**Kick-off: household robot vacuum and mop**

Our customer supplies own-label floor care to a large appliance group that reopens prices every year. We need a robot that vacuums and mops in one pass, at 60,000 a year. The aim is a factory cost of 80 euros with battery and without dock.

Homes have hard floors, low carpet, long hair and crowded furniture. The robot must:

- map its rooms and find its way in the dark;
- turn on the spot between furniture legs 400 mm apart, and pass under furniture 110 mm off the floor (soft parts may reach further);
- sweep right up to the skirting board;
- cross a 12 mm door sill, and stop at stairs;
- travel at 0.25 m/s or more;
- weigh no more than 3.5 kg empty, and carry 0.3 kg of dust and water, with room for at least 240 ml of dust and 130 ml of water;
- run for 0.8 h at full suction, drawing 56 W at 14.4 V.

The user empties dust and refills water with the robot standing on its wheels, and clears hair without tools. No water may run out while the robot stands or charges. The top gets wiped with grit on the cloth and must not show it. A repairer replaces the battery with an ordinary screwdriver.

The robot charges on the customer's existing dock: 20 V, 1.2 A, through two contacts under the nose, 74 mm between centres. IEC 60335-2-2 applies.

Choice of processes and suppliers is open. Show us early where the cost sits, because next year's price talks start from there.

## Design

**What the floor asks of it**

1. **Loads.** I estimate 3.0 kg empty, so 3.3 kg full. With the centre of mass about 9 mm ahead of the axle and the caster touching 119 mm ahead, an empty wheel carries 29.4 × (1 − 9/119) / 2 = 13.6 N. A full load sits about 110 mm behind the axle and moves the centre about 2 mm behind it. The wheels may then carry everything: 3.3 × 9.81 / 2 = 16.2 N each.
2. **Drive torque.** Carpet drag of 15% of the weight asks 32.4 × 0.15 / 2 × 0.035 = 0.085 N m a wheel. A 35 mm wheel on the edge of a 12 mm sill has a lever of √(35² − 23²) = 26.4 mm, so it asks 16.2 × 0.0264 = 0.43 N m.

**Fitting between the chair legs**

3. **Round, with the wheels on the centre line.** A square front as wide as this body would put its corners at 176.5 × √2 = 250 mm and need a 500 mm circle. The round body turns within 353 mm.
4. **Laser scanner, not a camera.** A camera would save the turret, but it fails in the dark. The turret brings the height to 96 mm, inside the 110.
5. **Scanner 45 mm ahead of centre.** Its tray reaches down to 54 mm. The suction hump over the roller rises to 62.5 mm and starts 24 mm behind the centre. A central scanner would run into it.
6. **Dust and water leave as one rear drawer.** A bin under a top lid would cut the top in two, and water would be poured above the electronics. The drawer slides out with the robot on its wheels. The bin clips on to the tank, and the mop plate snaps under it.
7. **Glass top.** Painted plastic scratches. The 2 mm toughened glass weighs 343 g, which the mass limit allows. Foam tape holds it, because ABS grows about (85 − 9) × 10⁻⁶ × 20 K × 149 = 0.23 mm more at that radius.

**Keeping grip when the body is lifted**

8. **Motor ahead of the wheel.** At most about 22 mm lies between a wheel and the roller frame, too little for a 31 mm motor in line. So the gear case becomes a swinging arm, with the motor ahead and three spur stages: 45/10 × 48/14 × 44/12 = 56.6.
9. **Torque balance.** At 80% efficiency, 2.5 mN m rated and 18 stalled give 0.11 and 0.8 N m. This covers carpet and sill. A shielded 688 bearing and a plain bore in the cover carry the axle.
10. **Spring.** The upper stop sets the height of roller and mop, so the spring must stay below the empty wheel load. Wire of 0.9 mm, 8 mm outside, with 42 coils gives 0.445 N/mm. Stretched 34.6 mm above 3 N of initial tension it pulls 18.4 N, or 18.4 × 38/67 = 10.4 N at the wheel. The arm drops 27 mm.
11. **Nose and tail.** Ramped runners meet a sill before the bumper, whose lower edge is 18 mm up. A tail roller 1 mm off the floor stops the full robot from rearing when the mop is off.

**Sweeping, hair and air**

12. **Side brushes.** Two brushes of 80 mm radius stand 97 mm to each side and 98 mm ahead. Their tips reach 177 mm sideways and 178 mm forwards, just past the 176.5 mm body, so they touch the skirting when the body runs against it.
13. **Floating roller.** The frame floats from 3 mm below the floor to 5 mm above. A fixed roller would lose the dips or dig into carpet. Blades and bristles press 1 mm into the floor. A 385-size motor drives them through 8.4:1, for 0.05 N m rated and 0.25 peak.
14. **Hair.** A felt washer guards the driven end and a skirt the idle end. The guard unsnaps and the roller tilts out without tools. A screw in each side brush would need a tool, so six beads in its TPU hub clip into a notch round the spindle's hexagon and overlap the corners by 0.3 mm. I estimate that they stretch the hub's collar by 1.1%. At 30 MPa and a section of 9.8 mm² it grips with 2π × 30 × 0.011 × 9.8 = 20 N. With 45° slopes and friction of 0.3, a hand pulls it off at about 20 × 1.3 / 0.7 = 37 N.
15. **Air.** It passes bellows, bin, pleated filter and duct to a bought 36 W fan beside the bin. The bin's outlet is inclined by 10°, so it does not rub on its foam seal until about the last 7 mm.
16. **Pump, not a wick.** A wick would wet the floor at the dock. A small pump feeds two nozzles, and a slit valve closes the tank when it is drawn off.

**Holding the price**

17. **Shared parts.** One brass pinion fits four motors, one first gear serves both wheels and the roller, and one case cover fits left and right. Brushed motors of common sizes have several sources. These choices serve the cost aim.

**Making**

- ABS, injection moulded: chassis, shells, bumper, tank, roller core and housing, with 1° draft, or about 0.6° on deep walls.
- PA6-GF30: gear cases and covers, for stiff gear centres.
- Acetal and nylon alternate along the gear trains, so that like does not run on like. Two slides in the mould form the notch of the brush spindle.
- PC: bumper window and control strip. TPE: tyres and blades, moulded over their hubs and core.
- Silicone: bellows, flap, plug and exhaust boot. Foam, felt and film are die-cut.
- Stamped: charging plates and bumper springs. Coiled: wheel and latch springs. Turned and hobbed: pinions. Headed: caster stem. Extruded: floor lips.
- The tank lid is ultrasonically welded, on a ridge 0.7 wide and 0.4 high.
- Bought: motors, fan, pump, scanner, glass, filter, pack, sensors, switches, bearings, pins and screws.

**Leads and hoses**

- Leads run to one main board over the battery. Each wheel lead loops under its hood to follow the arm.
- Sockets where a wrong lead could do harm differ in plug series or number of ways.
- Scanner and key leads are long enough for the top shell to stand beside the robot.
- Silicone hoses, 3 × 5 mm, join pump, tank coupling and nozzles.

**Assembly and service**

1. Fit caster, sensors, switches and charging plates to the chassis.
2. Add wheel modules, brush drives, roller frame, fan, duct and pump.
3. Screw down the main board, slide in the drawer, then fit the top shell with scanner.
4. Fit the bumper, then its lower strip.
5. Fit battery and bottom cover, then side brushes and mop.

For a new battery, the repairer pulls off the two side brushes and removes six cover screws.

**Check against the brief**

Of the needs still open below, cost is the furthest behind: there is no cost list yet, and the model holds no prices.

- 400 mm turning gap: met, 353 mm. 110 mm height: met, 96 mm.
- Skirting: to be tested. The tips pass the body's side by only 0.5 mm, so the robot must follow the wall closely, or the tufts must grow by the gap it keeps.
- 12 mm sill: to be tested. Torque suffices, but a square approach needs friction of 26.4/23 = 1.15, so the tyre's 2.2 mm recesses must hook on the edge.
- Stairs: four floor sensors; to be tested.
- 0.25 m/s: 0.3 m/s calculated; to be tested on carpet.
- 3.5 kg: met on the 3.0 kg estimate. The drive sums include the 0.3 kg of dust and water.
- 240 ml dust, 130 ml water: met, about 275 and 155 ml.
- 0.8 h: to be tested when new, missed with age. Cells of 3200 mAh would give 14.4 × 3.2 / 56 = 0.82 h, which leaves under 3% for the cut-off at low voltage, and ageing would take it below. So the pack has 3500 mAh cells of the same size that also give 10 A, at a higher price. Then 14.4 × 3.5 / 56 = 0.90 h leaves 11% for cut-off, voltage drop under load and ageing; further wear still takes it below 0.8 h, and the repairer must then fit a new pack.
- Dock contacts: met, 74 mm apart. Charging at 20 V, 1.2 A: to be tested.
- Emptying on its wheels, battery by screwdriver: met, by the rear drawer and six cross-head screws.
- Hair without tools: met at the main roller, and at the side brushes on the estimated pull of 37 N. The grip of their clips on carpet: to be tested. Not shown at the caster: an E-clip inside the robot holds its fork, and a pressed pin its roller, so it needs a stem and a roller that pull out by hand.
- Standing leaks: to be tested. A full tank stands 22 mm above the nozzle ends, and only the pump's valves hold it back. They must stay shut at that head, or a spring-loaded valve that opens only above it must be added.
- Scratches: to be tested. Turret cap, rear shoulder and the bumper's top are bare ABS and the control strip bare PC, so they need a hard coat or a texture that hides marks.
- Low carpet: open for the mop, which cannot lift and would wet it. The software must keep it off carpet, or the plate needs a lift.
- Darkness and IEC 60335-2-2: to be tested.
- 80 euros: not costed, so the early view of where the cost sits is missed. The shared pinion, first gear and case cover and the common motor sizes serve it. A cost list of parts, tools and assembly must be drawn up now, before any tool is ordered, with quotes for scanner, pack, fan and motors first.

**Trade-offs I accept**

- At full drop the spring gives only about 6 N at the wheel.
- A full drawer takes the load off the caster.
- A jammed roller puts about 55 MPa on the first gear's small teeth, near acetal's limit. The controller cuts the motor once it has drawn 2.5 A for 0.2 s, which shortens the load but does not lower it. This one stays open: work out how many jams the teeth bear, and widen them if too few.
- Reaching the main board means removing mop, brushes, bottom cover, bumper and top shell: 26 screws.

design.py (build123d, millimetres) builds the pieces and their assembly, and ends with product, the parts list, where each made piece names the folder of its shop programs. Its other words: bodies: what moves as one, the first standing still; joins: how the copies of a body hold; joints: a tree, each at 0 in the pose drawn; stops: copies that meet at the end of a range; couples: gears, screws, belts and cables; rolls: how it runs on the floor; springs: their two ends; cables: drawn only; order: each copy with the way it comes from, and how far; show: about six seconds of the product at work; along: threaded on before the wire is fixed; tube: a soft hose that may be pinched shut; bends: pressed aside as the other moves; in_place: wound, tied or threaded where it sits; limbs: a latch, tab or flap that bends as part of its piece; yearly: how many are made in a year; spec: the ratings, loads, sizes and flows of such a product; turn: leaves its place by turning; drives: what moves each axis; tools: tool points with their payload. Part 1 of 5:

FILE: design.py
"""Round robot vacuum and mop with a laser turret. It drives toward -y; +x is its left side."""
from collections import namedtuple
from math import acos, asin, cos, degrees, pi, radians, sin, tan

from build123d import *

# ---------------------------------------------------------------- sizes
SIDES = (1, -1)  # left, right
WALL = 2
DRAFT, DEEP_DRAFT, SHUT_DRAFT = 1, 0.6, 3  # the last where steel shuts on steel
COVE = WALL / 2  # the radius of inside corners
PILOT = {1.8: 1.4, 2.2: 1.75, 2.9: 2.3}  # by the size of the thread-forming screw
BOSS = {1.8: 3.8, 2.2: 4.8, 2.9: 6.2}
CLEAR = {1.8: 2, 2.2: 2.5, 2.9: 3.3}
SNAP_W = 10.4  # of a snap arm, at its window's mouth
FAR = 200

# Body
BODY_R, TOP_Z, SEAM_Z = 167, 78, 70
FLOOR_Z, FLOOR_TOP, SKIRT_Z = 14, 16, 11
REAR_Y = 6  # where the rear shell begins
SHELL_WALL = 2.8  # at its root
NOSE_R, FLANK_R, FLANK_Y = 155.5, 163.5, -44  # the floor behind the bumper
NOSE_WALL_Z, NOSE_WALL_Y = 30, -125
DECK_Z, GLASS_Z, GLASS_R = 74, 76, 152.5
GLASS_TAPE, GLASS_TAPE_Z = (274, 298, 0.5), 75.6  # bore, outside, thickness; it stands just proud of its groove
RIM_R, LEDGE_R = 158.2, 163.4
POSTS = [(s * x, y) for x, y in ((40, -104), (75, -40), (153, 18), (110, 111)) for s in SIDES]  # clear of the fan, which rocks on its grommets
POST_Z, POST_HOLE = 62, 3.6  # ISO 273 coarse
SHELL_SEATS = POSTS[2:4]  # a round and a slotted seat locate the top shell
VENT_X, VENT_Z, VENT_PITCH, VENT_COUNT, VENT_H = (84, 107), 21, 4.5, 10, 3.4
COVER_SCREWS = [(s * x, y) for x, y in ((14, -95), (58, -39), (51, -124)) for s in SIDES]
SPRUE_AT, SPRUE_HOLE = (10, -25), 7  # the sprue is drilled out, under the bottom cover
COVER_Z, COVER_R, COVER_X, COVER_Y = 12, 147, 71, (-84, -8)

# Turret and control strip
TURRET_Y, TURRET_R, TURRET_TOP = -45, 37.5, 96
SLOT_Z = (82, 89)
TURRET_POST_R, TURRET_POSTS = 32.8, 3
TRAY_X, TRAY_Z, TRAY_TOP, TRAY_TAIL = 44, 56, 68, (16, 60.5)  # the scanner's seat
TRAY_SCREWS = [(s * 30, t * 50.5) for s in SIDES for t in SIDES]
TURRET_SCREWS, TURRET_FLANGE = [(s * 37, t * 37) for s in SIDES for t in SIDES], (72.4, 74.1)
TURRET_CUP_Z = 70.7  # the screws are sunk in cups, well clear of the glass
SCANNER_LUGS = [(s * x, y) for x, y in ((35, -17), (33, 21)) for s in SIDES]
SCANNER_Z, SCANNER_MOTOR_Y, SCANNER_BELT_Z = 60, 46, 71.3
SCANNER_PULLEYS, BELT_D = (27.75, 4), 1.5  # pitch radii
KEY_Y, KEY_L, KEY_W, KEY_TRAVEL = -114.5, 38, 7, 0.3
KEY_FLANGE = (72.3, 73.7)  # clear of the deck, so that the key is never held down
KEY_BOARD, KEY_BOARD_Z, KEY_SCREW_X, KEY_HOLE, KEY_LEAD_Y = (30, 42), 63.4, 10.5, 2.7, -13
KEY_STEM, KEY_SHOULDER, BOARD_T = 2.4, 3.9, 1.6  # the square stem of a 6 x 6 tactile switch

# Bumper; angles count from straight ahead
BUMPER_R, BUMPER_IN, BUMPER_LIP, BUMPER_END, BUMPER_TRAVEL = 174, 170.2, 162.5, -3, 4
WINDOW_R, WINDOW_Z, WINDOW_ANGLE = 172, (30, 63), 80
BUMPER_FOOT, LUG_R, LUG_TOP, LUG_ANGLES = 22, 167.2, 29.8, [s * a for a in (15, 33, 52, 70) for s in SIDES]
STRIP_Z, STRIP_R, STRIP_BEAD = (18, 20), 168.8, (176.5, 27.5)  # it passes over a sill of 15
RUNNER_X, RUNNER_R, RUNNER_Z = (11, 52), (150, 154, 168.4), (7, 16.2, 17.4)  # runners on the chassis lift the nose on to that sill
TAB_Z = (11.7, 13.7)  # the strip's tabs reach under the floor to the guides
GUIDES, GUIDE_D, GUIDE_Z = [(s * x, y) for x, y in ((26, -149), (157, -10)) for s in SIDES], 5.2, 11.4
BUMPER_SWAY = 40  # it also gives so many degrees to either side
LEAF_X, LEAF_Y, LEAF_Z, LEAF_W, LEAF_T = 15, -155.3, 47, 8, 0.3
LEAF_ROOT, LEAF_PATH = 6.5, [(15.5, 8, 4), (32, -45, 4), (4, 0, 0)]  # straight, bend angle, inner radius
BUMP_SWITCH, BUMP_ANGLE, PUSHER_GAP = (37, -137, 32), 30, 0.4  # turned outward, to tell left from right
EYE_R, EYE_Z, EYE_ANGLES = 152.5, 38, (0, 30, -30, -56)  # dock, obstacles, wall
CLIFF_R, CLIFF_ANGLE, CLIFF_SIDE = 144.5, 25, (151, -30)
CLIFF_BODY, CLIFF_LUG, CLIFF_Z = (14, 7), 10.5, 23
LEVER_L, LEVER_FREE = 10, 12  # the lever's tip; the switch trips after 2 of its 3.2 of travel
SWITCH_BODY, SWITCH_HOLES = (12.8, 6.5, 5.8), [(s * 3.25, 1.6) for s in SIDES]

# Gears: module, teeth, profile shift
SHIFT, THINNING = 0.3, 0.08
PINION, FIRST_WHEEL = (0.5, 10, SHIFT), (0.5, 45, -SHIFT)
FIRST_PINION, SECOND_WHEEL = (0.6, 14, SHIFT), (0.6, 48, -SHIFT)
SECOND_PINION, AXLE_WHEEL = (0.8, 12, SHIFT), (0.8, 44, -SHIFT)
IDLER_WHEEL, SOCKET_WHEEL = (0.6, 34, -SHIFT), (0.6, 26, SHIFT)
BRUSH_WHEEL, BRUSH_PINION, SPINDLE_WHEEL = (0.5, 60, -SHIFT), (0.6, 10, SHIFT), (0.6, 52, -SHIFT)
PINION_L, PINION_Z, PINION_LEAD, KNURL = 5, 2.8, 0.2, 0.02
GEAR_PIN_D, GEAR_PIN_L, GEAR_PIN_Z, GEAR_BORE = 2, 14, 1, 2.15
INNER_LAYER, OUTER_LAYER, GEAR_ENDS = (3, 6.5), (8.4, 12.4), (2.6, 12.7)
GEAR_HUB, THRUST_D, GATE_R, GATE_ROOM = 7, 4.4, 2.9, 0.5  # a hub is gated outside the pad that it thrusts on, where its stub runs free
CASE_H, CASE_TOP = 13.4, 15.2
Motor = namedtuple("Motor", "d length shaft boss boss_h holes screw pitch")
WHEEL_MOTOR = Motor(24.4, 31, 2, 6.4, 1.6, 17, 2, 0.4)  # size 370: two M2 holes 17 apart
BRUSH_MOTOR = WHEEL_MOTOR._replace(length=20)  # size 310, with the same face
ROLLER_MOTOR = Motor(27.7, 38, 2.3, 10, 2.6, 16, 2.5, 0.45)  # size 385: two M2.5 holes 16 apart


def centres(pinion, wheel):
    return pinion[0] * (pinion[1] + wheel[1]) / 2


def tight(d):
    """The moulded seat of a steel pin."""
    return 0.99 * d


def ratio(pinion, wheel):
    return wheel[1] / pinion[1]


FIRST_X = centres(PINION, FIRST_WHEEL)
SECOND_X = FIRST_X + centres(FIRST_PINION, SECOND_WHEEL)
AXLE_X = SECOND_X + centres(SECOND_PINION, AXLE_WHEEL)
IDLER_X = FIRST_X + centres(FIRST_PINION, IDLER_WHEEL)
SOCKET_X = IDLER_X + centres(IDLER_WHEEL, SOCKET_WHEEL)
BRUSH_GEAR_X = centres(BRUSH_PINION, SPINDLE_WHEEL)
BRUSH_MOTOR_X = BRUSH_GEAR_X + centres(PINION, BRUSH_WHEEL)

# Wheel modules
WHEEL_R, WHEEL_W, WHEEL_X, RIM_D, TREADS = 35, 18, 116, 61, 20
CASE_X = 126
PIVOT, PIVOT_D, PIVOT_L, ARM_DROP = (-67, 23), 3, 65, 23  # y and z; degrees
HORN, HORN_W, HORN_PEG = (-66, 61), 8, 4
WHEEL_CASE = [(0, 13.2), (AXLE_X, 21.2)]  # circles along the gear train
WHEEL_CASE_SCREWS = [(20, 17.4), (20, -17.4), (AXLE_X + 22, 0)]
AXLE_HEX, BEARING_Z = 6.4, -3
HOOD_X, HOOD_Y, HOOD_Z = (84, 103, 146.2), (-76, -35.5, 41.5), 68.5
WHEEL_OPENING = (HOOD_X[1] + WALL + 0.3, HOOD_X[2] - WALL)  # in the floor, under the hood
PIVOT_TUBE, PIVOT_STEP, PIVOT_BORE = (HOOD_X[0] + 2.4 - CASE_X, HOOD_X[2] - 2.5 - CASE_X), -12, 3.1
HOOD_SCREWS, HOOD_PORT = [(81.4, -58), (118, -78.6), (136, 44.1)], (-51, 59)
HOOD_WINDOW = (16, 9)  # passes a 6-way plug
LEAD_LOOP = [(104, -55, 56), (104, -67, 59), (93, -67, 59), (90, -55, 59)]  # under the hood; it takes up the swing of the arm
SPRING_X, SPRING_BAR_Y, SPRING_BAR_D, WHEEL_SPRING = 133.5, 16.3, 4, (0.9, 8)  # wire, outside
SPRING_SLOT, PEG_NOTCH = (-71.5, 23), (0.6, 1.4)  # the spring is hooked on from above, through a slot in the hood
GUSSET_X, GUSSET_L, GUSSET_Z = (126.6, 128.2), 22, 56.5  # behind the stop on which the spring holds a hanging arm
HOOD_TAPE, HOOD_TAPE_AT = (13, 101, 0.15), (135.3, -23.5)
LIFT_SWITCH = (112.8, -40.4, 54.7)

# Caster and tail roller
CASTER_Y, CASTER_TRAIL, CASTER_R, CASTER_W = -125, 6, 11, 16
FORK_R, FORK_Z, WELL_R, WELL_Z = 19.5, 13.2, 21, 30
CHEEK_Z, CHEEK_Y, CASTER_AXLE_L = 3.2, (-1, 7), 22  # the cheeks slope down to this flat, and ride over sills
AXLE_SEAT = 2.94  # grips a 3 mm pin in acetal
TAIL_Y, TAIL_R, TAIL_Z = 149, 7, 8  # a roller under the tank, 1 off the floor, keeps the robot from rearing
STEM_D, STEM_Z, STEM_L, STEM_HEAD, STEM_GROOVE, SOCKET_TOP = 5, 24, 20.5, (8, 1.5), (4, 18.2, 0.75), 42

# Side brushes
BRUSH_AT, BRUSH_R, TUFT_W = (97, -98), 80, 14
BRUSH_POSE = {1: (9, 60), -1: (-1, -60)}  # teeth of the spindle, then degrees on its hexagon
BRUSH_HUB_Z, BRUSH_HEX, BRUSH_NOSE = 6, 5.6, -11.4  # the nose stops short of the socket's floor, for the stub of its gate
BRUSH_CLIP = (2.82, 8.5)  # the notch round the hexagon's corners, for the beads of the hub: radius, and height off the floor
BRUSH_ARM, BRUSH_ARM_L, BRUSH_DROOP = (11, 7), 17, 8  # its root (r, z); aimed down, so that the floor bends the tuft by 3.5
TUFT_ROOT = (3.4, 7)  # diameter of the root, and where it begins along the arm
BRUSH_TRAIN_ANGLE, BRUSH_LOWER, BRUSH_UPPER = 20, (2.3, 6.3), (7, 10)
BRUSH_CASE, BRUSH_CASE_H = [(0, 18.7), (BRUSH_GEAR_X, 18.1), (BRUSH_MOTOR_X, 13.5)], 11
BRUSH_EARS = [(-22, 0), (BRUSH_MOTOR_X + 16.7, 0)]

# Main roller, from its own axis
ROLLER_Y, ROLLER_Z, ROLLER_R, TROUGH_R, TROUGH_X = 26, 20, 21, 21.7, 83  # blades and bristles press 1 into the floor
CORE_X, CORE_R, CORE_HEX, PLUG_L, SQUARE = 77, 9, 13, 8, 6
ROW_LEAD, ROW_POSE, GROOVE_R, BAND = 5, 60, (9.3, 12), (11, 3)  # the rows are V-shaped; the blades end in two bands, radius and width
END_R, FELT, SOCKET_BEARING, SOCKET_BEARING_Z = 12, (9, 22, 4), (12, 18, 4), 1.6  # bore, outside, width
TROUGH_FOOT, FLANGE_Y, CAP_GAP = -15.5, 25.2, 0.9
HUMP_X, HUMP_Y, HUMP_Z = 35, (-2, 14), 42.5
PORT, PORT_Z = (60, 16), 32
FRAME_ARM_X, FRAME_PIVOT_Y, FRAME_PEG, FRAME_DROP, FRAME_LIFT = 36, -52, 4, 3.5, 5.5  # degrees; it floats from 3 below the floor to 5 above
ROLLER_TRAIN_ANGLE, ROLLER_EAR_R, ROLLER_EARS = 15, 26, (60, 120)
ROLLER_CASE = [(0, 13.2), (FIRST_X, 14.6), (SOCKET_X, 12)]
ROLLER_CASE_SCREWS = [(-10, 10.2), (IDLER_X - 8, -15.2), (IDLER_X - 6, 15)]
GUARD_SNAP_X, MOUTH_X, MOUTH_Y, LIP_Y, LIP_L = 55, 82, (-18, 15), 18.3, 48
GUARD_KINK, GUARD_SLOPE, SKID_X, SKID_Y = -9, 20, 83.6, (-8, 12)  # its front rises, to take in crumbs; two skids ride on the floor
LIP_XS = [k * (LIP_L + 3.4) for k in (-1, 0, 1)]

# Bin, tank and mop
BAY_X, BAY_Y, BAY_WALL = 77.6, 56, 2.6
TANK_X, TANK_Y, TANK_R, TANK_Z, TANK_TOP = 77, 76, 162.2, 16, 33
DIRECTOR = (0.7, 0.4)  # the ridge that melts in the ultrasonic weld: base, height
TANK_NOTCH, TANK_CORNER, MOP_SNAP_AT = (59, 108, 128), 3.5, (63.2, 118)
LID_Y, LID_TOP = 58.5, 35
BIN_X, BIN_Y, BIN_TOP, BIN_R, BIN_WALL = 74.5, (61.5, 143), 65.8, 3, 1.8
BIN_RIM, BIN_LID_Z, BIN_SNAP_X, BIN_SNAP_Z = 0.3, 67.8, 52, 55.8  # the rim stands out by the draft
BIN_CLIP_Z, WEDGE, WEDGE_Y = 46, 10, 110  # the outlet lies in a wedge, which closes on its seal in the last 7 of the way
FLAP_X, FLAP_Z, FLAP_T, FLAP_OPEN, FLAP_SLOT = 32.6, (41.5, 61, 63.6), 0.5, 70, (38, 2.4)  # the slot for its frame: half its span, and its depth
SCREEN_X, FILTER_X, FILTER_GAP, PLEATS = (50, 52), (52, 63), 2.05, 56
OUTLET_Y, OUTLET_Z = (68, 106), (50, 62.5)
LATCH_Y, LATCH_Z, LATCH_W, LATCH_TRAVEL, LATCH_HUB_Z = 149.5, 49, 27, 3.5, (42, 66)
LATCH_POST_X, LATCH_POST_D, CATCH_Y, CATCH_DEPTH, RAMP_X, RAMP_ANGLE = 17, 7.4, 151, 2.6, 4.5, 30
LATCH_SPRING, LATCH_SPRING_Y, FILL_AT, FILL_D = (0.6, 8.6), 155, (31, 150), 10
MOP_R, MOP_Y, MOP_X, MOP_Z = 158, 57, 128, (3, 5)
MOP_POSTS = [(s * x, y) for x, y in ((50, 88), (40, 145)) for s in SIDES]
HOSE_Z, FEED_Y, DRAW_Y, NOZZLE_X, VALVE_X, HOSE = 23, 61.5, 67.5, 35, -55, (3, 5)
PUMP_X, PUMP_LUGS, FITTING_LUG = -96, [(-11, s * 14) for s in SIDES], 7
VALVE_Y, VALVE_R, PICKUP_Z = TANK_Y + 0.1, 3.7, (2, 10.5)  # the pick-up, along the valve's axis
MAGNET, MOP_MAGNET_Z, HALL_LUG, LEAD_SLOT_X = (6, 3), 9, -8, 50
HALLS = {"bin": (57.5, 70, 28), "mop": (18, 70, 23)}  # under the magnet of the filter, and over that of the mop plate

# Fan
FAN_AT, FAN_R, FAN_Z, FAN_LEG_R = (109, 79), 26, (20, 46), 19
FAN_OUTLET, FAN_SPOUT = (-25.5, -7.5, 22, 45), 33  # x and z; its reach
EXHAUST_Y, EXHAUST_FLARE_Y, EXHAUST_GRIP, EXHAUST_PRESS = FAN_AT[1] + FAN_R, 120, 0.2, 0.4
DUCT_GAP, DUCT_Z, DUCT_LUGS = 2.95, (48, 64.5), [(112, 46.5), (139, 62)]
DUCT_FRAME, DUCT_WINDOW = (-49.5, 2.5, 45, 67.5), (59, 112.4)  # along the wedge, and z; its way through the bay's wall
DUCT_END, KEEPER_Y, KEEPER_HOOK = FAN_AT[0] + 17, 82, (3.2, 5.5)  # a rib of the top shell lies on the duct and hooks over its end: width and depth

# Electrics
BATTERY, BATTERY_Y, BATTERY_BAY_Z = (132, 37, 19), -67, 35.3
PLUG_POCKET = (21, -33.5)  # half its width, and its back; behind the pack, for its lead and two fingers
BOARD_Z, BOARD_HOLE = 41, 3.2
BOARD_OUTLINE = [(33, -118), (33, -94), (79, -94), (79, -46.5), (68, -46.5), (68, -35), (40, -35), (40, -14)]  # the left half
BOARD_SCREWS = [(s * x, y) for x, y in ((27, -99), (75, -51), (18, -20)) for s in SIDES]
PLATE_X, PLATE_Y, PLATE_W, PLATE_T, PLATE_HOLE_X = 37, -114, 16, 0.4, 4
PLATE_ROOT, PLATE_PATH = 4, [(8, 90, 0.5), (1.6, -90, 0.5), (13.5, -50, 1), (4.6, 0, 0)]  # its front end is a ramp, tucked into the floor
PLATE_TUCK_Y, PLATE_SLOT = (-138, -135), (6.2, 7.8)  # the slot passes the plug of its lead
SPEAKER_AT, SPEAKER_D = (-99.5, 98), 23
POWER_AT, POWER_LUG, POWER_THROW = (-153, 38), 10, 3
JST = {"ZH": (1.5, 1.5, 3.5, 5.6), "PH": (2, 1.9, 4.5, 8), "XH": (2.5, 2.4, 5.8, 9.8), "VH": (3.96, 0, 8.5, 16.5)}  # pitch, ends, depth, height; 1, 2, 3 and 10 A a contact
OWN_PLUGS = {  # series, sockets: no lead fits a socket on which it could do harm
    "Fan plug": ("XH", ["fan"]), "Charge plug": ("XH", ["left charge"]), "Roller plug": ("VH", ["roller"]), "Battery plug": ("VH", ["battery"]),
    "Brush plug": ("ZH", ["left brush", "right brush"]), "Pump plug": ("ZH", ["pump"]), "Key lead plug": ("ZH", ["key"]),
}
SERIES = {name: series for series, names in OWN_PLUGS.values() for name in names}  # the others are PH
SOCKETS = {  # ways, x, y, turn
    "left wheel": (6, 63, -60, 90), "right wheel": (6, -63, -60, 90),
    "left lift": (2, 63, -46, 90), "right lift": (2, -63, -46, 90),
    "left brush": (2, 73, -88, 90), "right brush": (2, -73, -88, 90),
    "left side cliff": (3, 73, -77, 90), "right side cliff": (3, -73, -77, 90),
    "left front cliff": (3, 63, -76, 90), "right front cliff": (3, -63, -76, 90),
    "left eye": (3, 63, -87, 90), "right eye": (3, -63, -87, 90),
    "left bump": (2, 26, -113, 0), "right bump": (2, -26, -113, 0),
    "dock eye": (3, -3, -113, 0), "key": (6, 12, -113, 0), "left charge": (2, 15, -106, 0), "right charge": (2, -15, -113, 0),
    "scanner": (4, 53, -70, 90), "fan": (4, 53, -54, 90), "bin": (3, 53, -41.5, 90), "mop": (3, 61, -38.7, 0),
    "wall": (3, -73, -66, 90), "roller": (2, -53.5, -60, 90),
    "battery": (3, -12, -40.8, 90),  # on the underside
    "pump": (3, -53, -47, 90), "speaker": (2, -53, -39, 90), "power": (2, -61, -38.5, 0),
}


# ---------------------------------------------------------------- features
def drafted(faces, z, draft):
    """Prisms from z[0] to z[1] that narrow by the draft on the way; a negative draft widens them."""
    solids = [Solid.extrude(Pos(0, 0, z[0]) * face, (0, 0, z[1] - z[0])) for face in faces]
    if draft:
        root = Plane((0, 0, z[0]), z_dir=(0, 0, z[1] - z[0]))
        solids = [s.draft([f for f in s.faces() if abs(f.normal_at().Z) < 0.5], root, draft) for s in solids]
    return solids[0] if len(solids) == 1 else Compound(solids)


def outline(points):
    """A face through points (x, y), or (x, y, radius) where the corner is rounded."""
    face = Face(Wire.make_polygon([p[:2] for p in points]))
    for x, y, r in (p for p in points if len(p) == 3 and p[2]):
        face = face.fillet_2d(r, [face.vertices().sort_by_distance((x, y, 0))[0]])
    return face if face.normal_at().Z > 0 else -face


class Draw(BasePartObject):
    """A sketch extruded from z[0] to z[1], with draft."""

    def __init__(self, plan, z, draft=DRAFT, mode=Mode.ADD):
        super().__init__(drafted(getattr(plan, "sketch", plan).faces(), z, draft), mode=mode)


class Block(Draw):
    """A drafted block between two x and two y, with corner radius r."""

    def __init__(self, x, y, z, r=0, draft=DRAFT, mode=Mode.ADD):
        super().__init__(outline([(x[0], y[0], r), (x[1], y[0], r), (x[1], y[1], r), (x[0], y[1], r)]), z, draft, mode)


class Post(Draw):
    """A drafted round post, or a cored hole, of diameter d at z[0]."""

    def __init__(self, d, z, draft=DRAFT, mode=Mode.ADD):
        super().__init__(Face(Wire.make_circle(d / 2)), z, draft, mode)


class Turned(BasePartObject):
    """A profile (r, z) revolved about Z; y keeps only what lies between two planes, which may lean in by a draft."""

    def __init__(self, profile, y=None, draft=0, mode=Mode.ADD):
        solid = Solid.revolve(Rot(0, 0, -90 if y and y[0] > 0 else 90) * (Plane.XZ * outline(profile)), 360, Axis.Z)
        if y:
            heights = [point[1] for point in profile]
            slab = drafted([outline([(-FAR, y[0]), (FAR, y[0]), (FAR, y[1]), (-FAR, y[1])])], (min(heights) - 1, max(heights) + 1), draft)
            solid = Compound((solid & slab).solids())
        super().__init__(solid, mode=mode)


class Bore(Turned):
    """A cored pin hole from z[0] to z[1], with a lead-in chamfer at z[0]."""

    def __init__(self, d, z, lead=0.3, draft=0):
        way = 1 if z[1] > z[0] else -1
        mouth = [(d / 2 + lead, z[0]), (d / 2, z[0] + way * lead)] if lead else [(d / 2, z[0])]
        super().__init__([(0, z[0]), *mouth, (d / 2 - abs(z[1] - z[0]) * tan(radians(draft)), z[1]), (0, z[1])], mode=Mode.SUBTRACT)


class Pilot(Bore):
    """The drafted hole for a thread-forming screw, which enters at z[0]."""

    def __init__(self, size, z, lead=0.3):
        super().__init__(PILOT[size] + 0.05, z, lead, DEEP_DRAFT)


def inside_corners(part, z=None, least=0):
    """The sharp inside edges of a part that lie level at z, or stand upright, and have at least that length."""
    sides = {}
    for face in part.faces():
        for edge in face.edges():
            sides.setdefault(edge, []).append((face, edge))
    corners = ShapeList()
    for (first, edge), (second, _) in (pair for pair in sides.values() if len(pair) == 2):
        middle, way = edge @ 0.5, edge % 0.5
        lies = abs(way.Z) > 0.99 if z is None else abs(middle.Z - z) + abs(way.Z) < 0.01
        if lies and edge.length >= least and first.normal_at(middle).cross(second.normal_at(middle)).dot(way) < -0.7:
            corners.append(edge)
    return corners


def screw_boss(size, z, depth=None):
    """A boss from z[0] to z[1] with its pilot hole, at the current locations."""
    way = 1 if z[1] > z[0] else -1
    Post(BOSS[size] + 2 * abs(z[1] - z[0]) * tan(radians(DEEP_DRAFT)), z, DEEP_DRAFT)
    Pilot(size, (z[1], z[1] - way * depth if depth else z[0]))


def gear_outline(module, teeth, shift, gap=False):
    """Involute teeth of 20 degrees. A tooth points along +X, or a gap along -X."""
    pitch, angle = module * teeth / 2, radians(20)
    base, tip, root = pitch * cos(angle), pitch + module * (1 + shift), pitch - module * (1.25 - shift)
    involute = lambda r: tan(acos(base / r)) - acos(base / r)
    half = lambda r: module * (pi / 2 + 2 * shift * tan(angle) - THINNING) / (2 * pitch) + involute(pitch) - involute(max(r, base))
    foot = max(root, base)
    edges = []
    for k in range(teeth):
        middle = 2 * pi * k / teeth + (pi + pi / teeth if gap else 0)
        at = lambda r, side, turn=0: Vector(r * cos(middle + turn + side * half(r)), r * sin(middle + turn + side * half(r)))
        for side in SIDES:
            edges.append(Edge.make_three_point_arc(at(foot, side), at((foot + tip) / 2, side), at(tip, side)))
            if foot > root:
                edges.append(Edge.make_line(at(root, side), at(foot, side)))
        edges += [Edge.make_line(at(tip, -1), at(tip, 1)), Edge.make_line(at(root, 1), at(root, -1, 2 * pi / teeth))]
    face = Face(Wire(edges))
    return face if face.normal_at().Z > 0 else -face


def hull(circles, inset=0):
    """The outline that a band takes round circles (x, r) in a row along X."""
    circles = [(x, r - inset) for x, r in circles]
    leans = [asin((a[1] - b[1]) / (b[0] - a[0])) for a, b in zip(circles, circles[1:])]
    on = lambda k, lean, side: Vector(circles[k][0] + circles[k][1] * sin(lean), side * circles[k][1] * cos(lean))
    last = len(leans)
    edges = [Edge.make_three_point_arc(on(0, leans[0], 1), on(0, -pi / 2, 1), on(0, leans[0], -1)),
             Edge.make_three_point_arc(on(last, leans[-1], 1), on(last, pi / 2, 1), on(last, leans[-1], -1))]
    for side in SIDES:
        edges += [Edge.make_line(on(k, lean, side), on(k + 1, lean, side)) for k, lean in enumerate(leans)]
        edges += [Edge.make_three_point_arc(on(k + 1, a, side), on(k + 1, (a + b) / 2, side), on(k + 1, b, side)) for k, (a, b) in enumerate(zip(leans, leans[1:]))]
    face = Face(Wire(edges))
    return face if face.normal_at().Z > 0 else -face


def hexagon(across):
    return outline([(across / 2 / cos(pi / 6) * cos(k * pi / 3), across / 2 / cos(pi / 6) * sin(k * pi / 3)) for k in range(6)])


def bent_section(root, path, t):
    """The section of a bent strip that starts at x = -root, with its underside on y = 0."""
    at, way = Vector(-root, t / 2), Vector(1, 0)
    across = lambda p, w, side: p + w.rotate(Axis.Z, 90) * (side * t / 2)
    edges = [Edge.make_line(across(at, way, 1), across(at, way, -1))]
    for length, angle, radius in path:
        edges += [Edge.make_line(across(at, way, s), across(at + way * length, way, s)) for s in SIDES]
        at += way * length
        if angle:
            centre = at + way.rotate(Axis.Z, 90 if angle > 0 else -90) * (radius + t / 2)
            steps = [(centre + (at - centre).rotate(Axis.Z, angle * f), way.rotate(Axis.Z, angle * f)) for f in (0, 0.5, 1)]
            edges += [Edge.make_three_point_arc(*(across(p, w, s) for p, w in steps)) for s in SIDES]
            at, way = steps[-1]
    face = Face(Wire([*edges, Edge.make_line(across(at, way, 1), across(at, way, -1))]))
    return face if face.normal_at().Z > 0 else -face


def snap_taper(root, catch, reach):
    """Trims a snap arm, or the window under its barb, to the lean of the blade that forms them."""
    Block(both(SNAP_W / 2), (-reach, 3), (root - WALL, catch + 3.5), draft=SHUT_DRAFT, mode=INTERSECT)


def snap_arm(root, catch):
    """An arm that stands on z = root, with a barb toward -Y. Its back slopes at 45 degrees from z = catch, so that a hand pulls it off."""
    with BuildPart() as arm:
        with Locations(ALONG_X):
            Draw(outline([(0.2, root), (1.7, root), (1.3, catch + 3.4), (0.4, catch + 3.4), (-0.8, catch + 1.1), (-0.8, catch + 0.7), (0, catch - 0.1)]), both(6), 0)
        snap_taper(root, catch, 3)
    return arm.part


def snap_window(root, catch, reach=2.3):
    """The opening under a snap arm's barb."""
    with BuildPart() as window:
        with Locations(ALONG_X):
            Draw(outline([(-3, root - WALL), (0.2, root - WALL), (0.2, root), (0, catch - 0.1), (-0.8, catch + 0.7), (-3, catch + 0.7)]), both(6), 0)
        snap_taper(root, catch, reach)
    return window.part


def knurl(d):
    """Twelve straight ridges, rolled up on a shaft of diameter d."""
    with BuildSketch() as section:
        Circle(d / 2 + KNURL)
        with PolarLocations(d / 2 + KNURL, 12):
            Rectangle(4 * KNURL, d / 5, mode=SUBTRACT)
    return section.sketch


def both(size):
    return -size, size


def ahead(r, angle, z=0):
    """A place r from the centre, turned by angle from straight ahead; its -Y points outward."""
    return Rot(0, 0, angle) * Pos(0, -r, z)


def placed(piece, places):
    return [place * piece for place in places]


def swung(point, pivot, angle):
    """A point (y, z) turned about a pivot along +X."""
    v = Vector(point[0] - pivot[0], point[1] - pivot[1]).rotate(Axis.Z, angle)
    return pivot[0] + v.X, pivot[1] + v.Y


ALONG_X = Plane.YZ  # x, y, z of a feature are the piece's y, z, x
ALONG_Y = Plane.XZ  # x, y, z of a feature are the piece's x, z, -y
FLIP = Rot(180, 0, 0)
SUBTRACT, INTERSECT = Mode.SUBTRACT, Mode.INTERSECT

# ---------------------------------------------------------------- places of the modules
ARM = {s: Plane((s * CASE_X, -AXLE_X, WHEEL_R), (0, 1, 0), (s, 0, 0)).location for s in SIDES}
BRUSH_DRIVE = {s: Pos(s * BRUSH_AT[0], BRUSH_AT[1], FLOOR_TOP) * Rot(0, 0, -90 - s * (90 - BRUSH_TRAIN_ANGLE)) for s in SIDES}
SPINDLE = {s: BRUSH_DRIVE[s] * Rot(0, 0, BRUSH_POSE[s][0] * 360 / SPINDLE_WHEEL[1]) for s in SIDES}
BRUSH = {s: SPINDLE[s] * Pos(0, 0, -FLOOR_TOP) * Rot(0, 0, BRUSH_POSE[s][1]) for s in SIDES}
ROLLER = Pos(0, ROLLER_Y, ROLLER_Z)
ROLLER_AXIS = ROLLER * ALONG_X.location
ROLLER_DRIVE = ROLLER * Rot(-ROLLER_TRAIN_ANGLE, 0, 0) * Plane((-TROUGH_X - WALL, -SOCKET_X, 0), (0, 1, 0), (-1, 0, 0)).location
ROLLER_CASE_EARS = [(SOCKET_X + ROLLER_EAR_R * cos(radians(a + ROLLER_TRAIN_ANGLE)), -ROLLER_EAR_R * sin(radians(a + ROLLER_TRAIN_ANGLE))) for a in ROLLER_EARS]
HOUSING_EARS = [(ROLLER_EAR_R * cos(radians(a)), ROLLER_EAR_R * sin(radians(a))) for a in ROLLER_EARS]
FRAME_PIVOT = (ROLLER_Y + FRAME_PIVOT_Y, ROLLER_Z)
FRAME_SCREWS = [(s * (FRAME_ARM_X - 6.5), FRAME_PIVOT[0] - 5.2) for s in SIDES]
FRAME_SCREW_Z = ROLLER_Z + FRAME_PEG / 2 + 0.2
MOP_SNAP, MOP_SNAPS = (MOP_Z[1], TANK_Z + WALL), [Pos(s * MOP_SNAP_AT[0], MOP_SNAP_AT[1]) * Rot(0, 0, -s * 90) for s in SIDES]
BIN = Pos(0, sum(BIN_Y) / 2)
BIN_HALF = (BIN_X + BIN_RIM, (BIN_Y[1] - BIN_Y[0]) / 2 + BIN_RIM)  # at its rim
BIN_CATCHES = [BIN * Rot(0, 0, a) * Pos(s * BIN_SNAP_X, BIN_HALF[1] + 1) for a in (0, 180) for s in SIDES]
BIN_CLIP, BIN_CLIPS = (LID_TOP, BIN_CLIP_Z), [Pos(s * (BIN_X + 0.2), MOP_SNAP_AT[1]) * Rot(0, 0, -s * 90) for s in SIDES]
OUTLET = Pos(BIN_X, WEDGE_Y) * Rot(0, 0, -WEDGE)  # X is square to the wedge
LATCH_POSTS = [(s * LATCH_POST_X, LATCH_Y) for s in SIDES]
BIN_SNAP, BIN_SNAP_REACH, BIN_SNAPS = (-BIN_LID_Z, -BIN_SNAP_Z), 1.9, [place * Rot(0, 180, 0) for place in BIN_CATCHES]
CASTER = Pos(0, CASTER_Y, 0)
TURRET = Pos(0, TURRET_Y, 0)
FAN = Pos(*FAN_AT, 0)
FAN_LEGS = [FAN * ahead(FAN_LEG_R, a) for a in (0, 120, 240)]
PUMP = Pos(PUMP_X, (FEED_Y + DRAW_Y) / 2, HOSE_Z)
FITTING_SCREWS = [(VALVE_X + FITTING_LUG, DRAW_Y), *[(s * NOZZLE_X, FEED_Y + FITTING_LUG) for s in SIDES]]
CLIFFS = [*(ahead(CLIFF_R, s * CLIFF_ANGLE) for s in SIDES), *(Pos(s * CLIFF_SIDE[0], CLIFF_SIDE[1]) * Rot(0, 0, s * 90) for s in SIDES)]
CLIFF_SCREWS = [place * Pos(s * CLIFF_LUG, 0) for place in CLIFFS for s in SIDES]
EYES = [ahead(EYE_R, a) for a in EYE_ANGLES]
PLATES = [Pos(s * PLATE_X, PLATE_Y, FLOOR_Z) * Plane((0, 0, 0), (0, -1, 0), (0, 0, -1)).location for s in SIDES]
PLATE_SCREWS = [(s * (PLATE_X - PLATE_HOLE_X), PLATE_Y) for s in SIDES]
LEAVES = [Plane((s * LEAF_X, LEAF_Y, LEAF_Z), (s, 0, 0), (0, -1, 0)).location for s in SIDES]
BUMP_SWITCHES = [Plane((s * BUMP_SWITCH[0], BUMP_SWITCH[1], BUMP_SWITCH[2] + SWITCH_BODY[2] / 2), Vector(s, 0).rotate(Axis.Z, s * BUMP_ANGLE), (0, 0, -s)).location for s in SIDES]
LIFT_SWITCHES = [Plane((s * LIFT_SWITCH[0], LIFT_SWITCH[1], LIFT_SWITCH[2] + SWITCH_BODY[2] / 2), (s, 0, 0), (0, 0, -s)).location for s in SIDES]
BRUSH_ARM_AT = Pos(BRUSH_ARM[0], 0, BRUSH_ARM[1]) * Rot(0, BRUSH_DROOP, 0) * ALONG_X.location
FILTER_MAGNET_AT = Pos(*HALLS["bin"][:2], LID_TOP + BIN_WALL + FILTER_GAP)


def motor_holes(motor):
    return [(0, s * motor.holes / 2) for s in SIDES]


def switch_holes(place):
    return [tuple((place * Pos(*hole)).position)[:2] for hole in SWITCH_HOLES]


# ---------------------------------------------------------------- chassis and shells
def shell_wall(top):
    """The profile of the rear wall, which chassis and tank share."""
    lean, inside = (top - FLOOR_Z) * tan(radians(0.55)), BODY_R - SHELL_WALL
    return [(inside, FLOOR_Z), (inside + 0.1, SKIRT_Z), (BODY_R - 1.4, SKIRT_Z), (BODY_R, FLOOR_Z), (BODY_R - lean, top), (inside + lean, top)]


def battery_bay(grow=0):
    with BuildPart() as bay, Locations((0, BATTERY_Y)):
        Block(both(BATTERY[0] / 2 + 0.8 + grow), both(BATTERY[1] / 2 + 0.8 + grow), (FLOOR_Z, BATTERY_BAY_Z + grow), 1.5 + grow)
        Block(both(PLUG_POCKET[0] + grow), (0, PLUG_POCKET[1] - BATTERY_Y + grow), (FLOOR_Z, BATTERY_BAY_Z + grow), 1.5 + grow)
        fillet(inside_corners(bay.part), 1.5 + WALL - grow)
        fillet(bay.faces().sort_by(Axis.Z)[-1].edges(), COVE + grow)
    return bay.part


def caster_well(grow=0):
    with BuildPart() as well, Locations(CASTER):
        Turned([(0, FLOOR_Z), (WELL_R + 0.3 + grow, FLOOR_Z), (WELL_R + grow, WELL_Z + grow, 2 + grow), (0, WELL_Z + grow)])
    return well.part


def post_wells():
    with BuildPart() as wells, Locations(*POSTS):
        Post(7.1, (FLOOR_Z, POST_Z - WALL), 0.55)
    return wells.part


def vents():
    with BuildPart() as slots, Locations(ALONG_Y):
        with GridLocations(sum(VENT_X), VENT_PITCH, 2, VENT_COUNT), Locations((0, VENT_Z + VENT_PITCH * (VENT_COUNT - 1) / 2)):
            Block(both((VENT_X[1] - VENT_X[0]) / 2), both(VENT_H / 2), (-150, -105), draft=0.7)
        Cylinder(BODY_R - SHELL_WALL - 0.5, FAR, rotation=(90, 0, 0), mode=SUBTRACT)
    return slots.part


def runners():
    """Ramps under the nose, which take a sill before the bumper can."""
    (back, foot, tip), (low, nose, top) = RUNNER_R, RUNNER_Z
    with BuildPart() as ribs:
        with Locations(*[(s * x, 0) for x in RUNNER_X for s in SIDES]):
            for z in (low, top):
                Block(both(1.3), (-FAR, NOSE_WALL_Y), (FLOOR_Z, z))
        Turned([(COVER_R + 0.6, FLOOR_Z), (COVER_R + 0.7, low + 3), (back, low), (foot, low), (tip, nose), (tip - 0.1, top), (foot, top), (foot, FLOOR_Z)], y=(-FAR, 0), mode=INTERSECT)
    return ribs.part


def bay_coves():
    """Along the foot of the bay's walls, but for the faces that guide the tank."""
    lean, side, end = WALL * tan(radians(0.55)), BAY_X + BAY_WALL, 143.5
    section = outline([(-1, FLOOR_TOP - 1), (0.9, FLOOR_TOP - 1), (0.9, FLOOR_TOP), (-lean, FLOOR_TOP, 0.9), (-2 * lean, FLOOR_TOP + WALL), (-1, FLOOR_TOP + WALL)])
    runs = [((0, BAY_Y + BAY_WALL), 0, (1.5 - BAY_X, BAY_X + 1)), ((side, 0), -90, (-end, -BAY_Y - 0.5)), ((-side, 0), 90, (DRAW_Y + 5, end))]
    with BuildPart() as coves:
        for at, turn, span in runs:
            with Locations(Pos(at) * Rot(0, 0, turn) * ALONG_X.location):
                Draw(section, span, 0)
    return coves.part

def make_chassis():
    bay_back = BAY_Y + BAY_WALL
    with BuildPart() as chassis:
        # rear wall with its vents, and the walls of the bay
        Turned(shell_wall(SEAM_Z), (REAR_Y - 0.6, FAR), 0.55)
        Turned([(FLANK_R - 1, FLOOR_Z), (BODY_R - 1, FLOOR_Z), (BODY_R - 1, FLOOR_TOP), (FLANK_R - 1, FLOOR_TOP)], y=(REAR_Y, FAR))
        fillet(inside_corners(chassis.part, FLOOR_Z) + inside_corners(chassis.part, FLOOR_TOP), COVE)
        add(vents(), mode=SUBTRACT)
        Turned([(FLANK_R - 2.4, FLOOR_Z), (FLANK_R - 0.1, FLOOR_Z), (FLANK_R - 0.7, SEAM_Z), (FLANK_R - 1.85, SEAM_Z)], (BUMPER_END - 5, REAR_Y + 1), 0.55)  # laps behind the bumper's ends
        Turned([(FLANK_R - 2.5, FLOOR_Z), (BODY_R - 1.4, FLOOR_Z), (BODY_R - 1.4, SEAM_Z), (FLANK_R - 1.95, SEAM_Z)], (REAR_Y - 0.4, REAR_Y + 2.2), 0.55)
        fillet(inside_corners(chassis.part, least=50).filter_by(lambda edge: edge.center().Y > REAR_Y + 1), COVE)
        with BuildSketch() as bay:
            with Locations((0, BAY_Y)):
                Rectangle(2 * (BAY_X + BAY_WALL), FAR, align=(Align.CENTER, Align.MIN))
            Circle(BODY_R - 1.3, mode=INTERSECT)
        Draw(bay, (FLOOR_Z, SEAM_Z), 0.55)
        Block(both(BAY_X), (bay_back, FAR), (FLOOR_Z, SEAM_Z + 1), draft=-0.55, mode=SUBTRACT)
        Block(both(BAY_X), (bay_back, FAR), (FLOOR_Z, SKIRT_Z - 1), draft=-DRAFT, mode=SUBTRACT)
        Block(both(PORT[0] / 2 + 2.5), (BAY_Y - 1, bay_back + 1), (ROLLER_Z + PORT_Z - PORT[1] / 2 - 2.5, SEAM_Z + 1), draft=-DEEP_DRAFT, mode=SUBTRACT)
        Block((BAY_X - 1, BAY_X + 4), DUCT_WINDOW, (DUCT_FRAME[2] - 0.3, SEAM_Z + 1), draft=-DEEP_DRAFT, mode=SUBTRACT)
        Block((-BAY_X - 4, -BAY_X + 1), (bay_back + 0.2, DRAW_Y + 4.5), (FLOOR_TOP, SEAM_Z + 1), draft=-DEEP_DRAFT, mode=SUBTRACT)
        Block((LEAD_SLOT_X - 4, LEAD_SLOT_X + 4), (BAY_Y - 1, bay_back + 1), (HOSE_Z + 3, SEAM_Z + 1), draft=-DEEP_DRAFT, mode=SUBTRACT)

        # floor, with the openings for wheels, roller and mop
        with BuildSketch() as floor:
            Circle(FLANK_R)
            with Locations((0, FLANK_Y)):
                Rectangle(2 * FAR, FAR, align=(Align.CENTER, Align.MAX), mode=SUBTRACT)
            Circle(NOSE_R)
            with Locations((0, HOOD_Y[0])):
                RectangleRounded(2 * HOOD_X[2], 60, 7, align=(Align.CENTER, Align.MIN))
            with Locations((0, PIVOT[0] + 2.5)):
                RectangleRounded(2 * HOOD_X[2] + 7.4, 9, 1.5)
            with Locations(*[(s * sum(WHEEL_OPENING) / 2, -12) for s in SIDES]):
                RectangleRounded(WHEEL_OPENING[1] - WHEEL_OPENING[0], 102, 3, mode=SUBTRACT)
            add(outline([(-102.3, -24, 3), (-83, -24, 3), (-83, -3), (88, -3, 2), (88, 55, 2), (-102.3, 55, 2)]), mode=SUBTRACT)
            with Locations((0, TANK_Y + 3)):
                RectangleRounded(140, FAR, 5, align=(Align.CENTER, Align.MIN), mode=SUBTRACT)
            with Locations(*CLIFFS):
                Rectangle(CLIFF_BODY[0] + 0.4, CLIFF_BODY[1] + 0.4, mode=SUBTRACT)
            with Locations(POWER_AT):
                Rectangle(5, 5 + POWER_THROW, mode=SUBTRACT)
            with Locations(*[(s * (PLATE_X + PLATE_HOLE_X), PLATE_Y) for s in SIDES]):
                RectangleRounded(*PLATE_SLOT, 0.5, mode=SUBTRACT)
            holes = [(7.2, [tuple(leg.position) for leg in FAN_LEGS]), (10.6, [(s * BRUSH_AT[0], BRUSH_AT[1]) for s in SIDES]),
                     (CLEAR[2.9], [(s * x, y) for x, y in HOOD_SCREWS for s in SIDES]), (3.9, [(s * NOZZLE_X, FEED_Y) for s in SIDES])]
            for d, places in holes:
                with Locations(*places):
                    Circle(d / 2, mode=SUBTRACT)
            with Locations(SPEAKER_AT), GridLocations(4, 4, 3, 3):
                Circle(1, mode=SUBTRACT)
        Draw(floor, (FLOOR_Z, FLOOR_TOP), 0)

        # battery bay, caster well, and the posts for the top shell
        add([battery_bay(WALL), caster_well(WALL)])
        with Locations(CASTER):
            Post(9.4, (WELL_Z + 1, SOCKET_TOP))
            Bore(STEM_D + 0.35, (WELL_Z, SOCKET_TOP), 0.5, 0.55)
        with Locations(*POSTS):
            Post(9.9, (FLOOR_Z, POST_Z), 0.55)
        roots = inside_corners(chassis.part, FLOOR_TOP).filter_by(lambda edge: edge.is_closed or edge.center().Y < PLUG_POCKET[1] / 2)
        fillet(roots + inside_corners(chassis.part, WELL_Z + WALL), COVE)
        add(bay_coves())
        with Locations(*SHELL_SEATS):
            Post(9.9, (FLOOR_Z, POST_Z + 1.5), 0.55)
            Bore(BOSS[2.9] + 0.3, (POST_Z + 1.5, POST_Z))
        with Locations(SHELL_SEATS[1]):
            Block(both(BOSS[2.9] / 2 + 0.45), both(BOSS[2.9] / 2 + 0.2), (POST_Z + 1.5, POST_Z), BOSS[2.9] / 2, mode=SUBTRACT)
        with Locations(*POSTS):
            Bore(POST_HOLE, (POST_Z, POST_Z - WALL), lead=0)

        # low front wall, with the runners and the pads for the bumper springs and the eyes
        Turned([(NOSE_R - 4, FLOOR_TOP), (NOSE_R - 4, FLOOR_Z), (NOSE_R - 0.1, FLOOR_Z), (NOSE_R - 0.4, NOSE_WALL_Z), (NOSE_R - 2.1, NOSE_WALL_Z), (NOSE_R - 2.35, FLOOR_TOP, COVE)],
               (-FAR, NOSE_WALL_Y), DRAFT)
        add(runners())
        with Locations(*[(s * LEAF_X, LEAF_Y - 0.3) for s in SIDES]):
            Block(both(LEAF_ROOT), (0, 3), (FLOOR_Z, LEAF_Z + 5), draft=DEEP_DRAFT)
            Block(both(2.25), (1, 8.5), (FLOOR_Z, LEAF_Z + 3), draft=0.55)
            Block(both(LEAF_ROOT / 2), (-0.9, 1), (FLOOR_Z, LEAF_Z - LEAF_W / 2 - 0.1), draft=DEEP_DRAFT)
        with Locations(*LEAVES):
            Bore(PILOT[2.2], (1, -7), lead=0)
        with Locations(*EYES):
            Block(both(2.3), both(2.45), (FLOOR_Z, EYE_Z), draft=0.55)
            Pilot(2.2, (EYE_Z, EYE_Z - 8))
            Post(2.2, (FLOOR_Z, EYE_Z - 9.5), DEEP_DRAFT, SUBTRACT)

        # the rooms of battery and caster, the wells of the posts, and the way to the battery's socket
        add([battery_bay(), caster_well(), post_wells()], mode=SUBTRACT)
        with Locations(SOCKETS["battery"][1:3]):
            Block(both(7), both(6.7), (BATTERY_BAY_Z - COVE, BATTERY_BAY_Z + WALL), 0.5, 0, SUBTRACT)

        # keepers at both ends of the pivot pins, and the rail that guides the tank
        with Locations(*[(s * x, PIVOT[0]) for s in SIDES for x in (HOOD_X[0] - 2.7, HOOD_X[2] + 2.7)]):
            Block(both(0.9), (-1, 4), (FLOOR_TOP, PIVOT[1] + 3))
        Block((-BAY_X - 1, -TANK_X - 0.15), (TANK_Y + 2, TANK_Y + 60), (FLOOR_TOP, FLOOR_TOP + 2.5))

        # saddles and rests of the roller frame
        with Locations(*FRAME_SCREWS):
            Block(both(3), (2, 9.6), (FLOOR_TOP, ROLLER_Z - FRAME_PEG / 2 - 0.1))
            Block(both(3), (7.4, 9.5), (FLOOR_TOP, FRAME_SCREW_Z))
            Post(6.1, (FLOOR_TOP, FRAME_SCREW_Z))
            Bore(PILOT[2.9], (FRAME_SCREW_Z, FLOOR_Z), lead=0)
        rest_y, rest_z = swung((-5, ROLLER_Z - 1), FRAME_PIVOT, -FRAME_DROP)
        with Locations(*[(s * FRAME_ARM_X, rest_y) for s in SIDES]):
            Block(both(3), (-2, 0), (FLOOR_TOP, rest_z))

        # bosses screwed from above; the tall ones are cored from below
        for places, top in ((BOARD_SCREWS, BOARD_Z), (DUCT_LUGS, DUCT_Z[0])):
            with Locations(*places):
                screw_boss(2.9, (FLOOR_TOP, top), 9)
                Post(3.4, (FLOOR_Z, top - 10.5), DEEP_DRAFT, SUBTRACT)
        with Locations(*[tuple((BRUSH_DRIVE[s] * Pos(*ear)).position)[:2] for s in SIDES for ear in BRUSH_EARS]):
            screw_boss(2.2, (FLOOR_TOP, FLOOR_TOP + BRUSH_CASE_H - WALL))
        small = [(CLIFF_SCREWS, CLIFF_Z), (FITTING_SCREWS, HOSE_Z), ([(PUMP_X + x, PUMP.position.Y + y) for x, y in PUMP_LUGS], HOSE_Z),
                 ([(POWER_AT[0], POWER_AT[1] + s * POWER_LUG) for s in SIDES], CLIFF_Z), *[([(x + HALL_LUG, y)], z) for x, y, z in HALLS.values()]]
        for places, top in small:
            with Locations(*places):
                screw_boss(2.2, (FLOOR_TOP, top))
        with Locations(*[hole for place in BUMP_SWITCHES for hole in switch_holes(place)]):
            screw_boss(1.8, (FLOOR_TOP, BUMP_SWITCH[2]), 14)
        with Locations(SPEAKER_AT):
            Turned([(SPEAKER_D / 2 + 0.1, FLOOR_TOP), (SPEAKER_D / 2 + 1.7, FLOOR_TOP), (SPEAKER_D / 2 + 1.6, FLOOR_TOP + 3), (SPEAKER_D / 2 + 0.3, FLOOR_TOP + 3)])

        # bosses screwed from below, and the pads behind the charging plates
        with Locations(*COVER_SCREWS, *GUIDES):
            Post(BOSS[2.9], (FLOOR_TOP, FLOOR_TOP + 8))
        with Locations(*GUIDES):
            Post(GUIDE_D, (FLOOR_Z, GUIDE_Z), 0)
            Pilot(2.9, (GUIDE_Z, FLOOR_TOP + 6.5))
        with Locations(*COVER_SCREWS):
            Pilot(2.9, (FLOOR_Z, FLOOR_TOP + 6.5))
        with Locations(*PLATE_SCREWS):
            Post(BOSS[2.2], (FLOOR_TOP, FLOOR_TOP + 8))
            Pilot(2.2, (FLOOR_Z, FLOOR_TOP + 6.5))
        with Locations(*[(s * PLATE_X + t * 4, PLATE_Y - 12.5) for s in SIDES for t in SIDES]):
            Block(both(0.7), both(5.5), (FLOOR_Z, FLOOR_Z - 3))
        with Locations(*[(s * PLATE_X, 0) for s in SIDES]):
            Block(both(PLATE_W / 2 + 0.3), PLATE_TUCK_Y, (FLOOR_Z, FLOOR_Z + 1), mode=SUBTRACT)

        with Locations(SPRUE_AT):
            Bore(SPRUE_HOLE, (FLOOR_Z, FLOOR_TOP), lead=0)

        # floor ribs
        for x, y in ((0, (PLUG_POCKET[1] + 1, -4)), (50, (-45.8, -4)), (0, (-102.2, -88.2))):
            Block((x - 0.7, x + 0.7), y, (FLOOR_TOP, FLOOR_TOP + 6))
    return chassis.part


def tray(grow=0):
    """The scanner's room; grown by the wall, its outside."""
    x, (tail_x, tail_y) = TRAY_X + grow, (size + grow for size in TRAY_TAIL)
    half = [(x, -x, 6 + grow), (x, x, 6 + grow), (tail_x, x, 4 - grow), (tail_x, tail_y, 10 + grow)]
    with BuildPart() as seat, Locations(TURRET):
        Draw(outline([*half, *[(-px, py, r) for px, py, r in half[::-1]]]), (GLASS_Z - grow / 2, TRAY_Z - grow))
    return seat.part


def tray_window():
    """For the scanner's lead."""
    with BuildPart() as window, Locations(TURRET):
        Block((TRAY_X - 3, TRAY_X + 5), both(6), (TRAY_TOP, SCANNER_Z + 1), 1, SHUT_DRAFT)
    return window.part


def make_scanner_tray():
    """It takes scanner and turret out from below, while the glass stays on."""
    with BuildPart() as seat:
        add(tray(WALL))
        split(bisect_by=Plane.XY.offset(TRAY_TOP), keep=Keep.BOTTOM)
        with BuildSketch() as lugs:
            for x, y in TRAY_SCREWS:
                with Locations((x, TURRET_Y + y)):
                    SlotCenterPoint((0, -0.07 * y), (0, 0), 7.5)
                    Circle(CLEAR[2.9] / 2, mode=SUBTRACT)
        Draw(lugs, (TRAY_TOP, TRAY_TOP - WALL), 0)
        add([tray(), tray_window()], mode=SUBTRACT)
        fillet(inside_corners(seat.part, TRAY_Z), COVE)
        with Locations(TURRET):
            with Locations((0, SCANNER_MOTOR_Y)):
                Bore(26, (TRAY_Z, TRAY_Z - WALL), lead=0)
            with Locations(*TURRET_SCREWS):
                screw_boss(2.2, (TRAY_Z, TURRET_CUP_Z), 12)
            with Locations(*SCANNER_LUGS):
                screw_boss(2.2, (TRAY_Z, SCANNER_Z + 3))
    return seat.part


def latch_runners():
    """They hold the latch down from the rim to its catch."""
    with BuildPart() as ribs:
        with GridLocations(2 * RAMP_X, 0, 2, 1):
            Block(both(0.7), (CATCH_Y + 1, BODY_R - 2), (GLASS_Z - 0.1, SEAM_Z))
        split(bisect_by=Plane((0, BODY_R - 6, GLASS_Z), z_dir=(0, -2, -3)))
    return ribs.part


def duct_keeper():
    """It holds the fan duct down on the inlet seal, and its hook, which has a lead-in, backs the duct against the bin's seal."""
    (wide, deep), roof = KEEPER_HOOK, DUCT_Z[1]
    with BuildPart() as rib, Locations((0, KEEPER_Y)):
        Block((BAY_X + BAY_WALL, DUCT_END + wide), both(0.7), (DECK_Z, roof - deep), draft=DEEP_DRAFT)
        with Locations(ALONG_Y):
            Draw(outline([(BAY_X, roof), (DUCT_END - 0.1, roof), (DUCT_END, roof - 2), (DUCT_END + wide / 2, roof - deep), (BAY_X, roof - deep)]), both(1), 0, SUBTRACT)
    return rib.part


def make_top_shell():
    edge = shell_wall(SEAM_Z)[-2][0]
    deck = [(0, DECK_Z), (0, GLASS_Z), (GLASS_R + 1, GLASS_Z), (GLASS_R + 1.1, TOP_Z - 0.1)]
    rear = [*deck, (edge - 0.7, TOP_Z - 1, 6.5), (edge, SEAM_Z)]
    stop_y, stop_z = swung((ROLLER_Y + HUMP_Y[1] - 0.5, ROLLER_Z + HUMP_Z), FRAME_PIVOT, FRAME_LIFT)
    with BuildPart() as shell:
        # deck with the glass seat; a rounded shoulder behind, a ledge under the bumper in front
        Turned([*rear, (edge - 1.8, SEAM_Z), (edge - 2.4, TOP_Z - 2.8, 4.5), (GLASS_R + 3, TOP_Z - 2.3), (GLASS_R + 2, DECK_Z)], y=(REAR_Y, FAR))
        Turned([(RIM_R - 1.9, SEAM_Z), (edge - 0.9, SEAM_Z), (edge - 1.5, TOP_Z - 1.9, 5.5), (RIM_R - 2.1, TOP_Z - 1.2)], y=(REAR_Y, REAR_Y + WALL))
        Turned([*deck, (RIM_R - 0.1, TOP_Z - 0.4, 1.5), (RIM_R, SEAM_Z + 2), (LEDGE_R, SEAM_Z + 1.6), (LEDGE_R, SEAM_Z), (RIM_R - 1.9, SEAM_Z), (RIM_R - 2.1, DECK_Z, COVE)], y=(-FAR, REAR_Y))
        inner, outer = (d / 2 for d in GLASS_TAPE[:2])  # the groove for the tape
        Turned([(inner - 1, GLASS_Z), (inner - 0.5, GLASS_TAPE_Z), (outer + 0.5, GLASS_TAPE_Z), (outer + 1, GLASS_Z)], mode=SUBTRACT)

        # collar and bosses for the scanner's tray
        add(tray(WALL))
        split(bisect_by=Plane.XY.offset(TRAY_TOP))
        add(tray(), mode=SUBTRACT)
        fillet(inside_corners(shell.part, DECK_Z).filter_by(lambda edge: edge.center().length < GLASS_R - 20), COVE)
        with Locations(TURRET), Locations(*TRAY_SCREWS):
            screw_boss(2.9, (GLASS_Z - 0.1, TRAY_TOP), 6.7)

        # control strip
        with BuildSketch() as slot, Locations((0, KEY_Y)):
            SlotOverall(KEY_L + 0.5, KEY_W + 0.5, rotation=90)
        Draw(slot, (DECK_Z, GLASS_Z), 0, SUBTRACT)
        with Locations(*[(s * KEY_SCREW_X, KEY_Y) for s in SIDES]):
            screw_boss(2.2, (DECK_Z, KEY_BOARD_Z + BOARD_T))

        with Locations(*POSTS):
            screw_boss(2.9, (GLASS_Z - 0.1, POST_Z), 11.5)

        # ribs over the bin and beside it, the catch of the latch, the stop of the roller frame, the keepers of bellows and fan duct
        Block((-BIN_HALF[0] - 2.1, -BIN_HALF[0] - 0.1), OUTLET_Y, (DECK_Z, BIN_TOP - 3), draft=DEEP_DRAFT)
        for x in (-60, -20, 20, 60):
            Block((x - 0.6, x + 0.6), (BAY_Y + 6, BIN_Y[1] - 3), (DECK_Z, SEAM_Z))
        for y in (-100, 25):
            for s in SIDES:
                Block((s * 20, s * 80), (y - 0.6, y + 0.6), (DECK_Z, SEAM_Z + 1))
        Block(both(9), (CATCH_Y, CATCH_Y + 1.6), (GLASS_Z - 0.5, SEAM_Z))
        add(latch_runners())
        Block(both(0.7), (stop_y - 5, stop_y + 1), (DECK_Z, stop_z))
        Block(both(PORT[0] / 2 + 2), (BAY_Y + 0.4, BAY_Y + 2.2), (DECK_Z, ROLLER_Z + PORT_Z + PORT[1] / 2 + 2.4))
        add(duct_keeper())
        fillet(inside_corners(shell.part, DECK_Z, 30).filter_by(GeomType.LINE), 0.9)
    return shell.part


def make_top_glass():
    with BuildPart() as glass:
        with BuildSketch():
            Circle(GLASS_R)
            with Locations((0, TURRET_Y)):
                Circle(TURRET_R + 0.8, mode=SUBTRACT)
            with Locations((0, KEY_Y)):
                SlotOverall(KEY_L + 0.8, KEY_W + 0.8, rotation=90, mode=SUBTRACT)
        extrude(amount=TOP_Z - GLASS_Z)
        chamfer(glass.faces().sort_by(Axis.Z)[-1].outer_wire().edges(), 0.4)
    return glass.part


def make_glass_tape():
    """Acrylic foam, which gives as the shell grows and shrinks under the glass."""
    return ring(*GLASS_TAPE)


TURRET_POST_AT = [ahead(TURRET_POST_R, 360 * k / TURRET_POSTS) for k in range(TURRET_POSTS)]


def turret_room():
    with BuildPart() as room:
        Turned([(0, TURRET_FLANGE[0]), (TURRET_R - 1.9, TURRET_FLANGE[0]), (TURRET_R - 2.1, SLOT_Z[0] - 1.5), (0, SLOT_Z[0] - 1.5)])
    return room.part
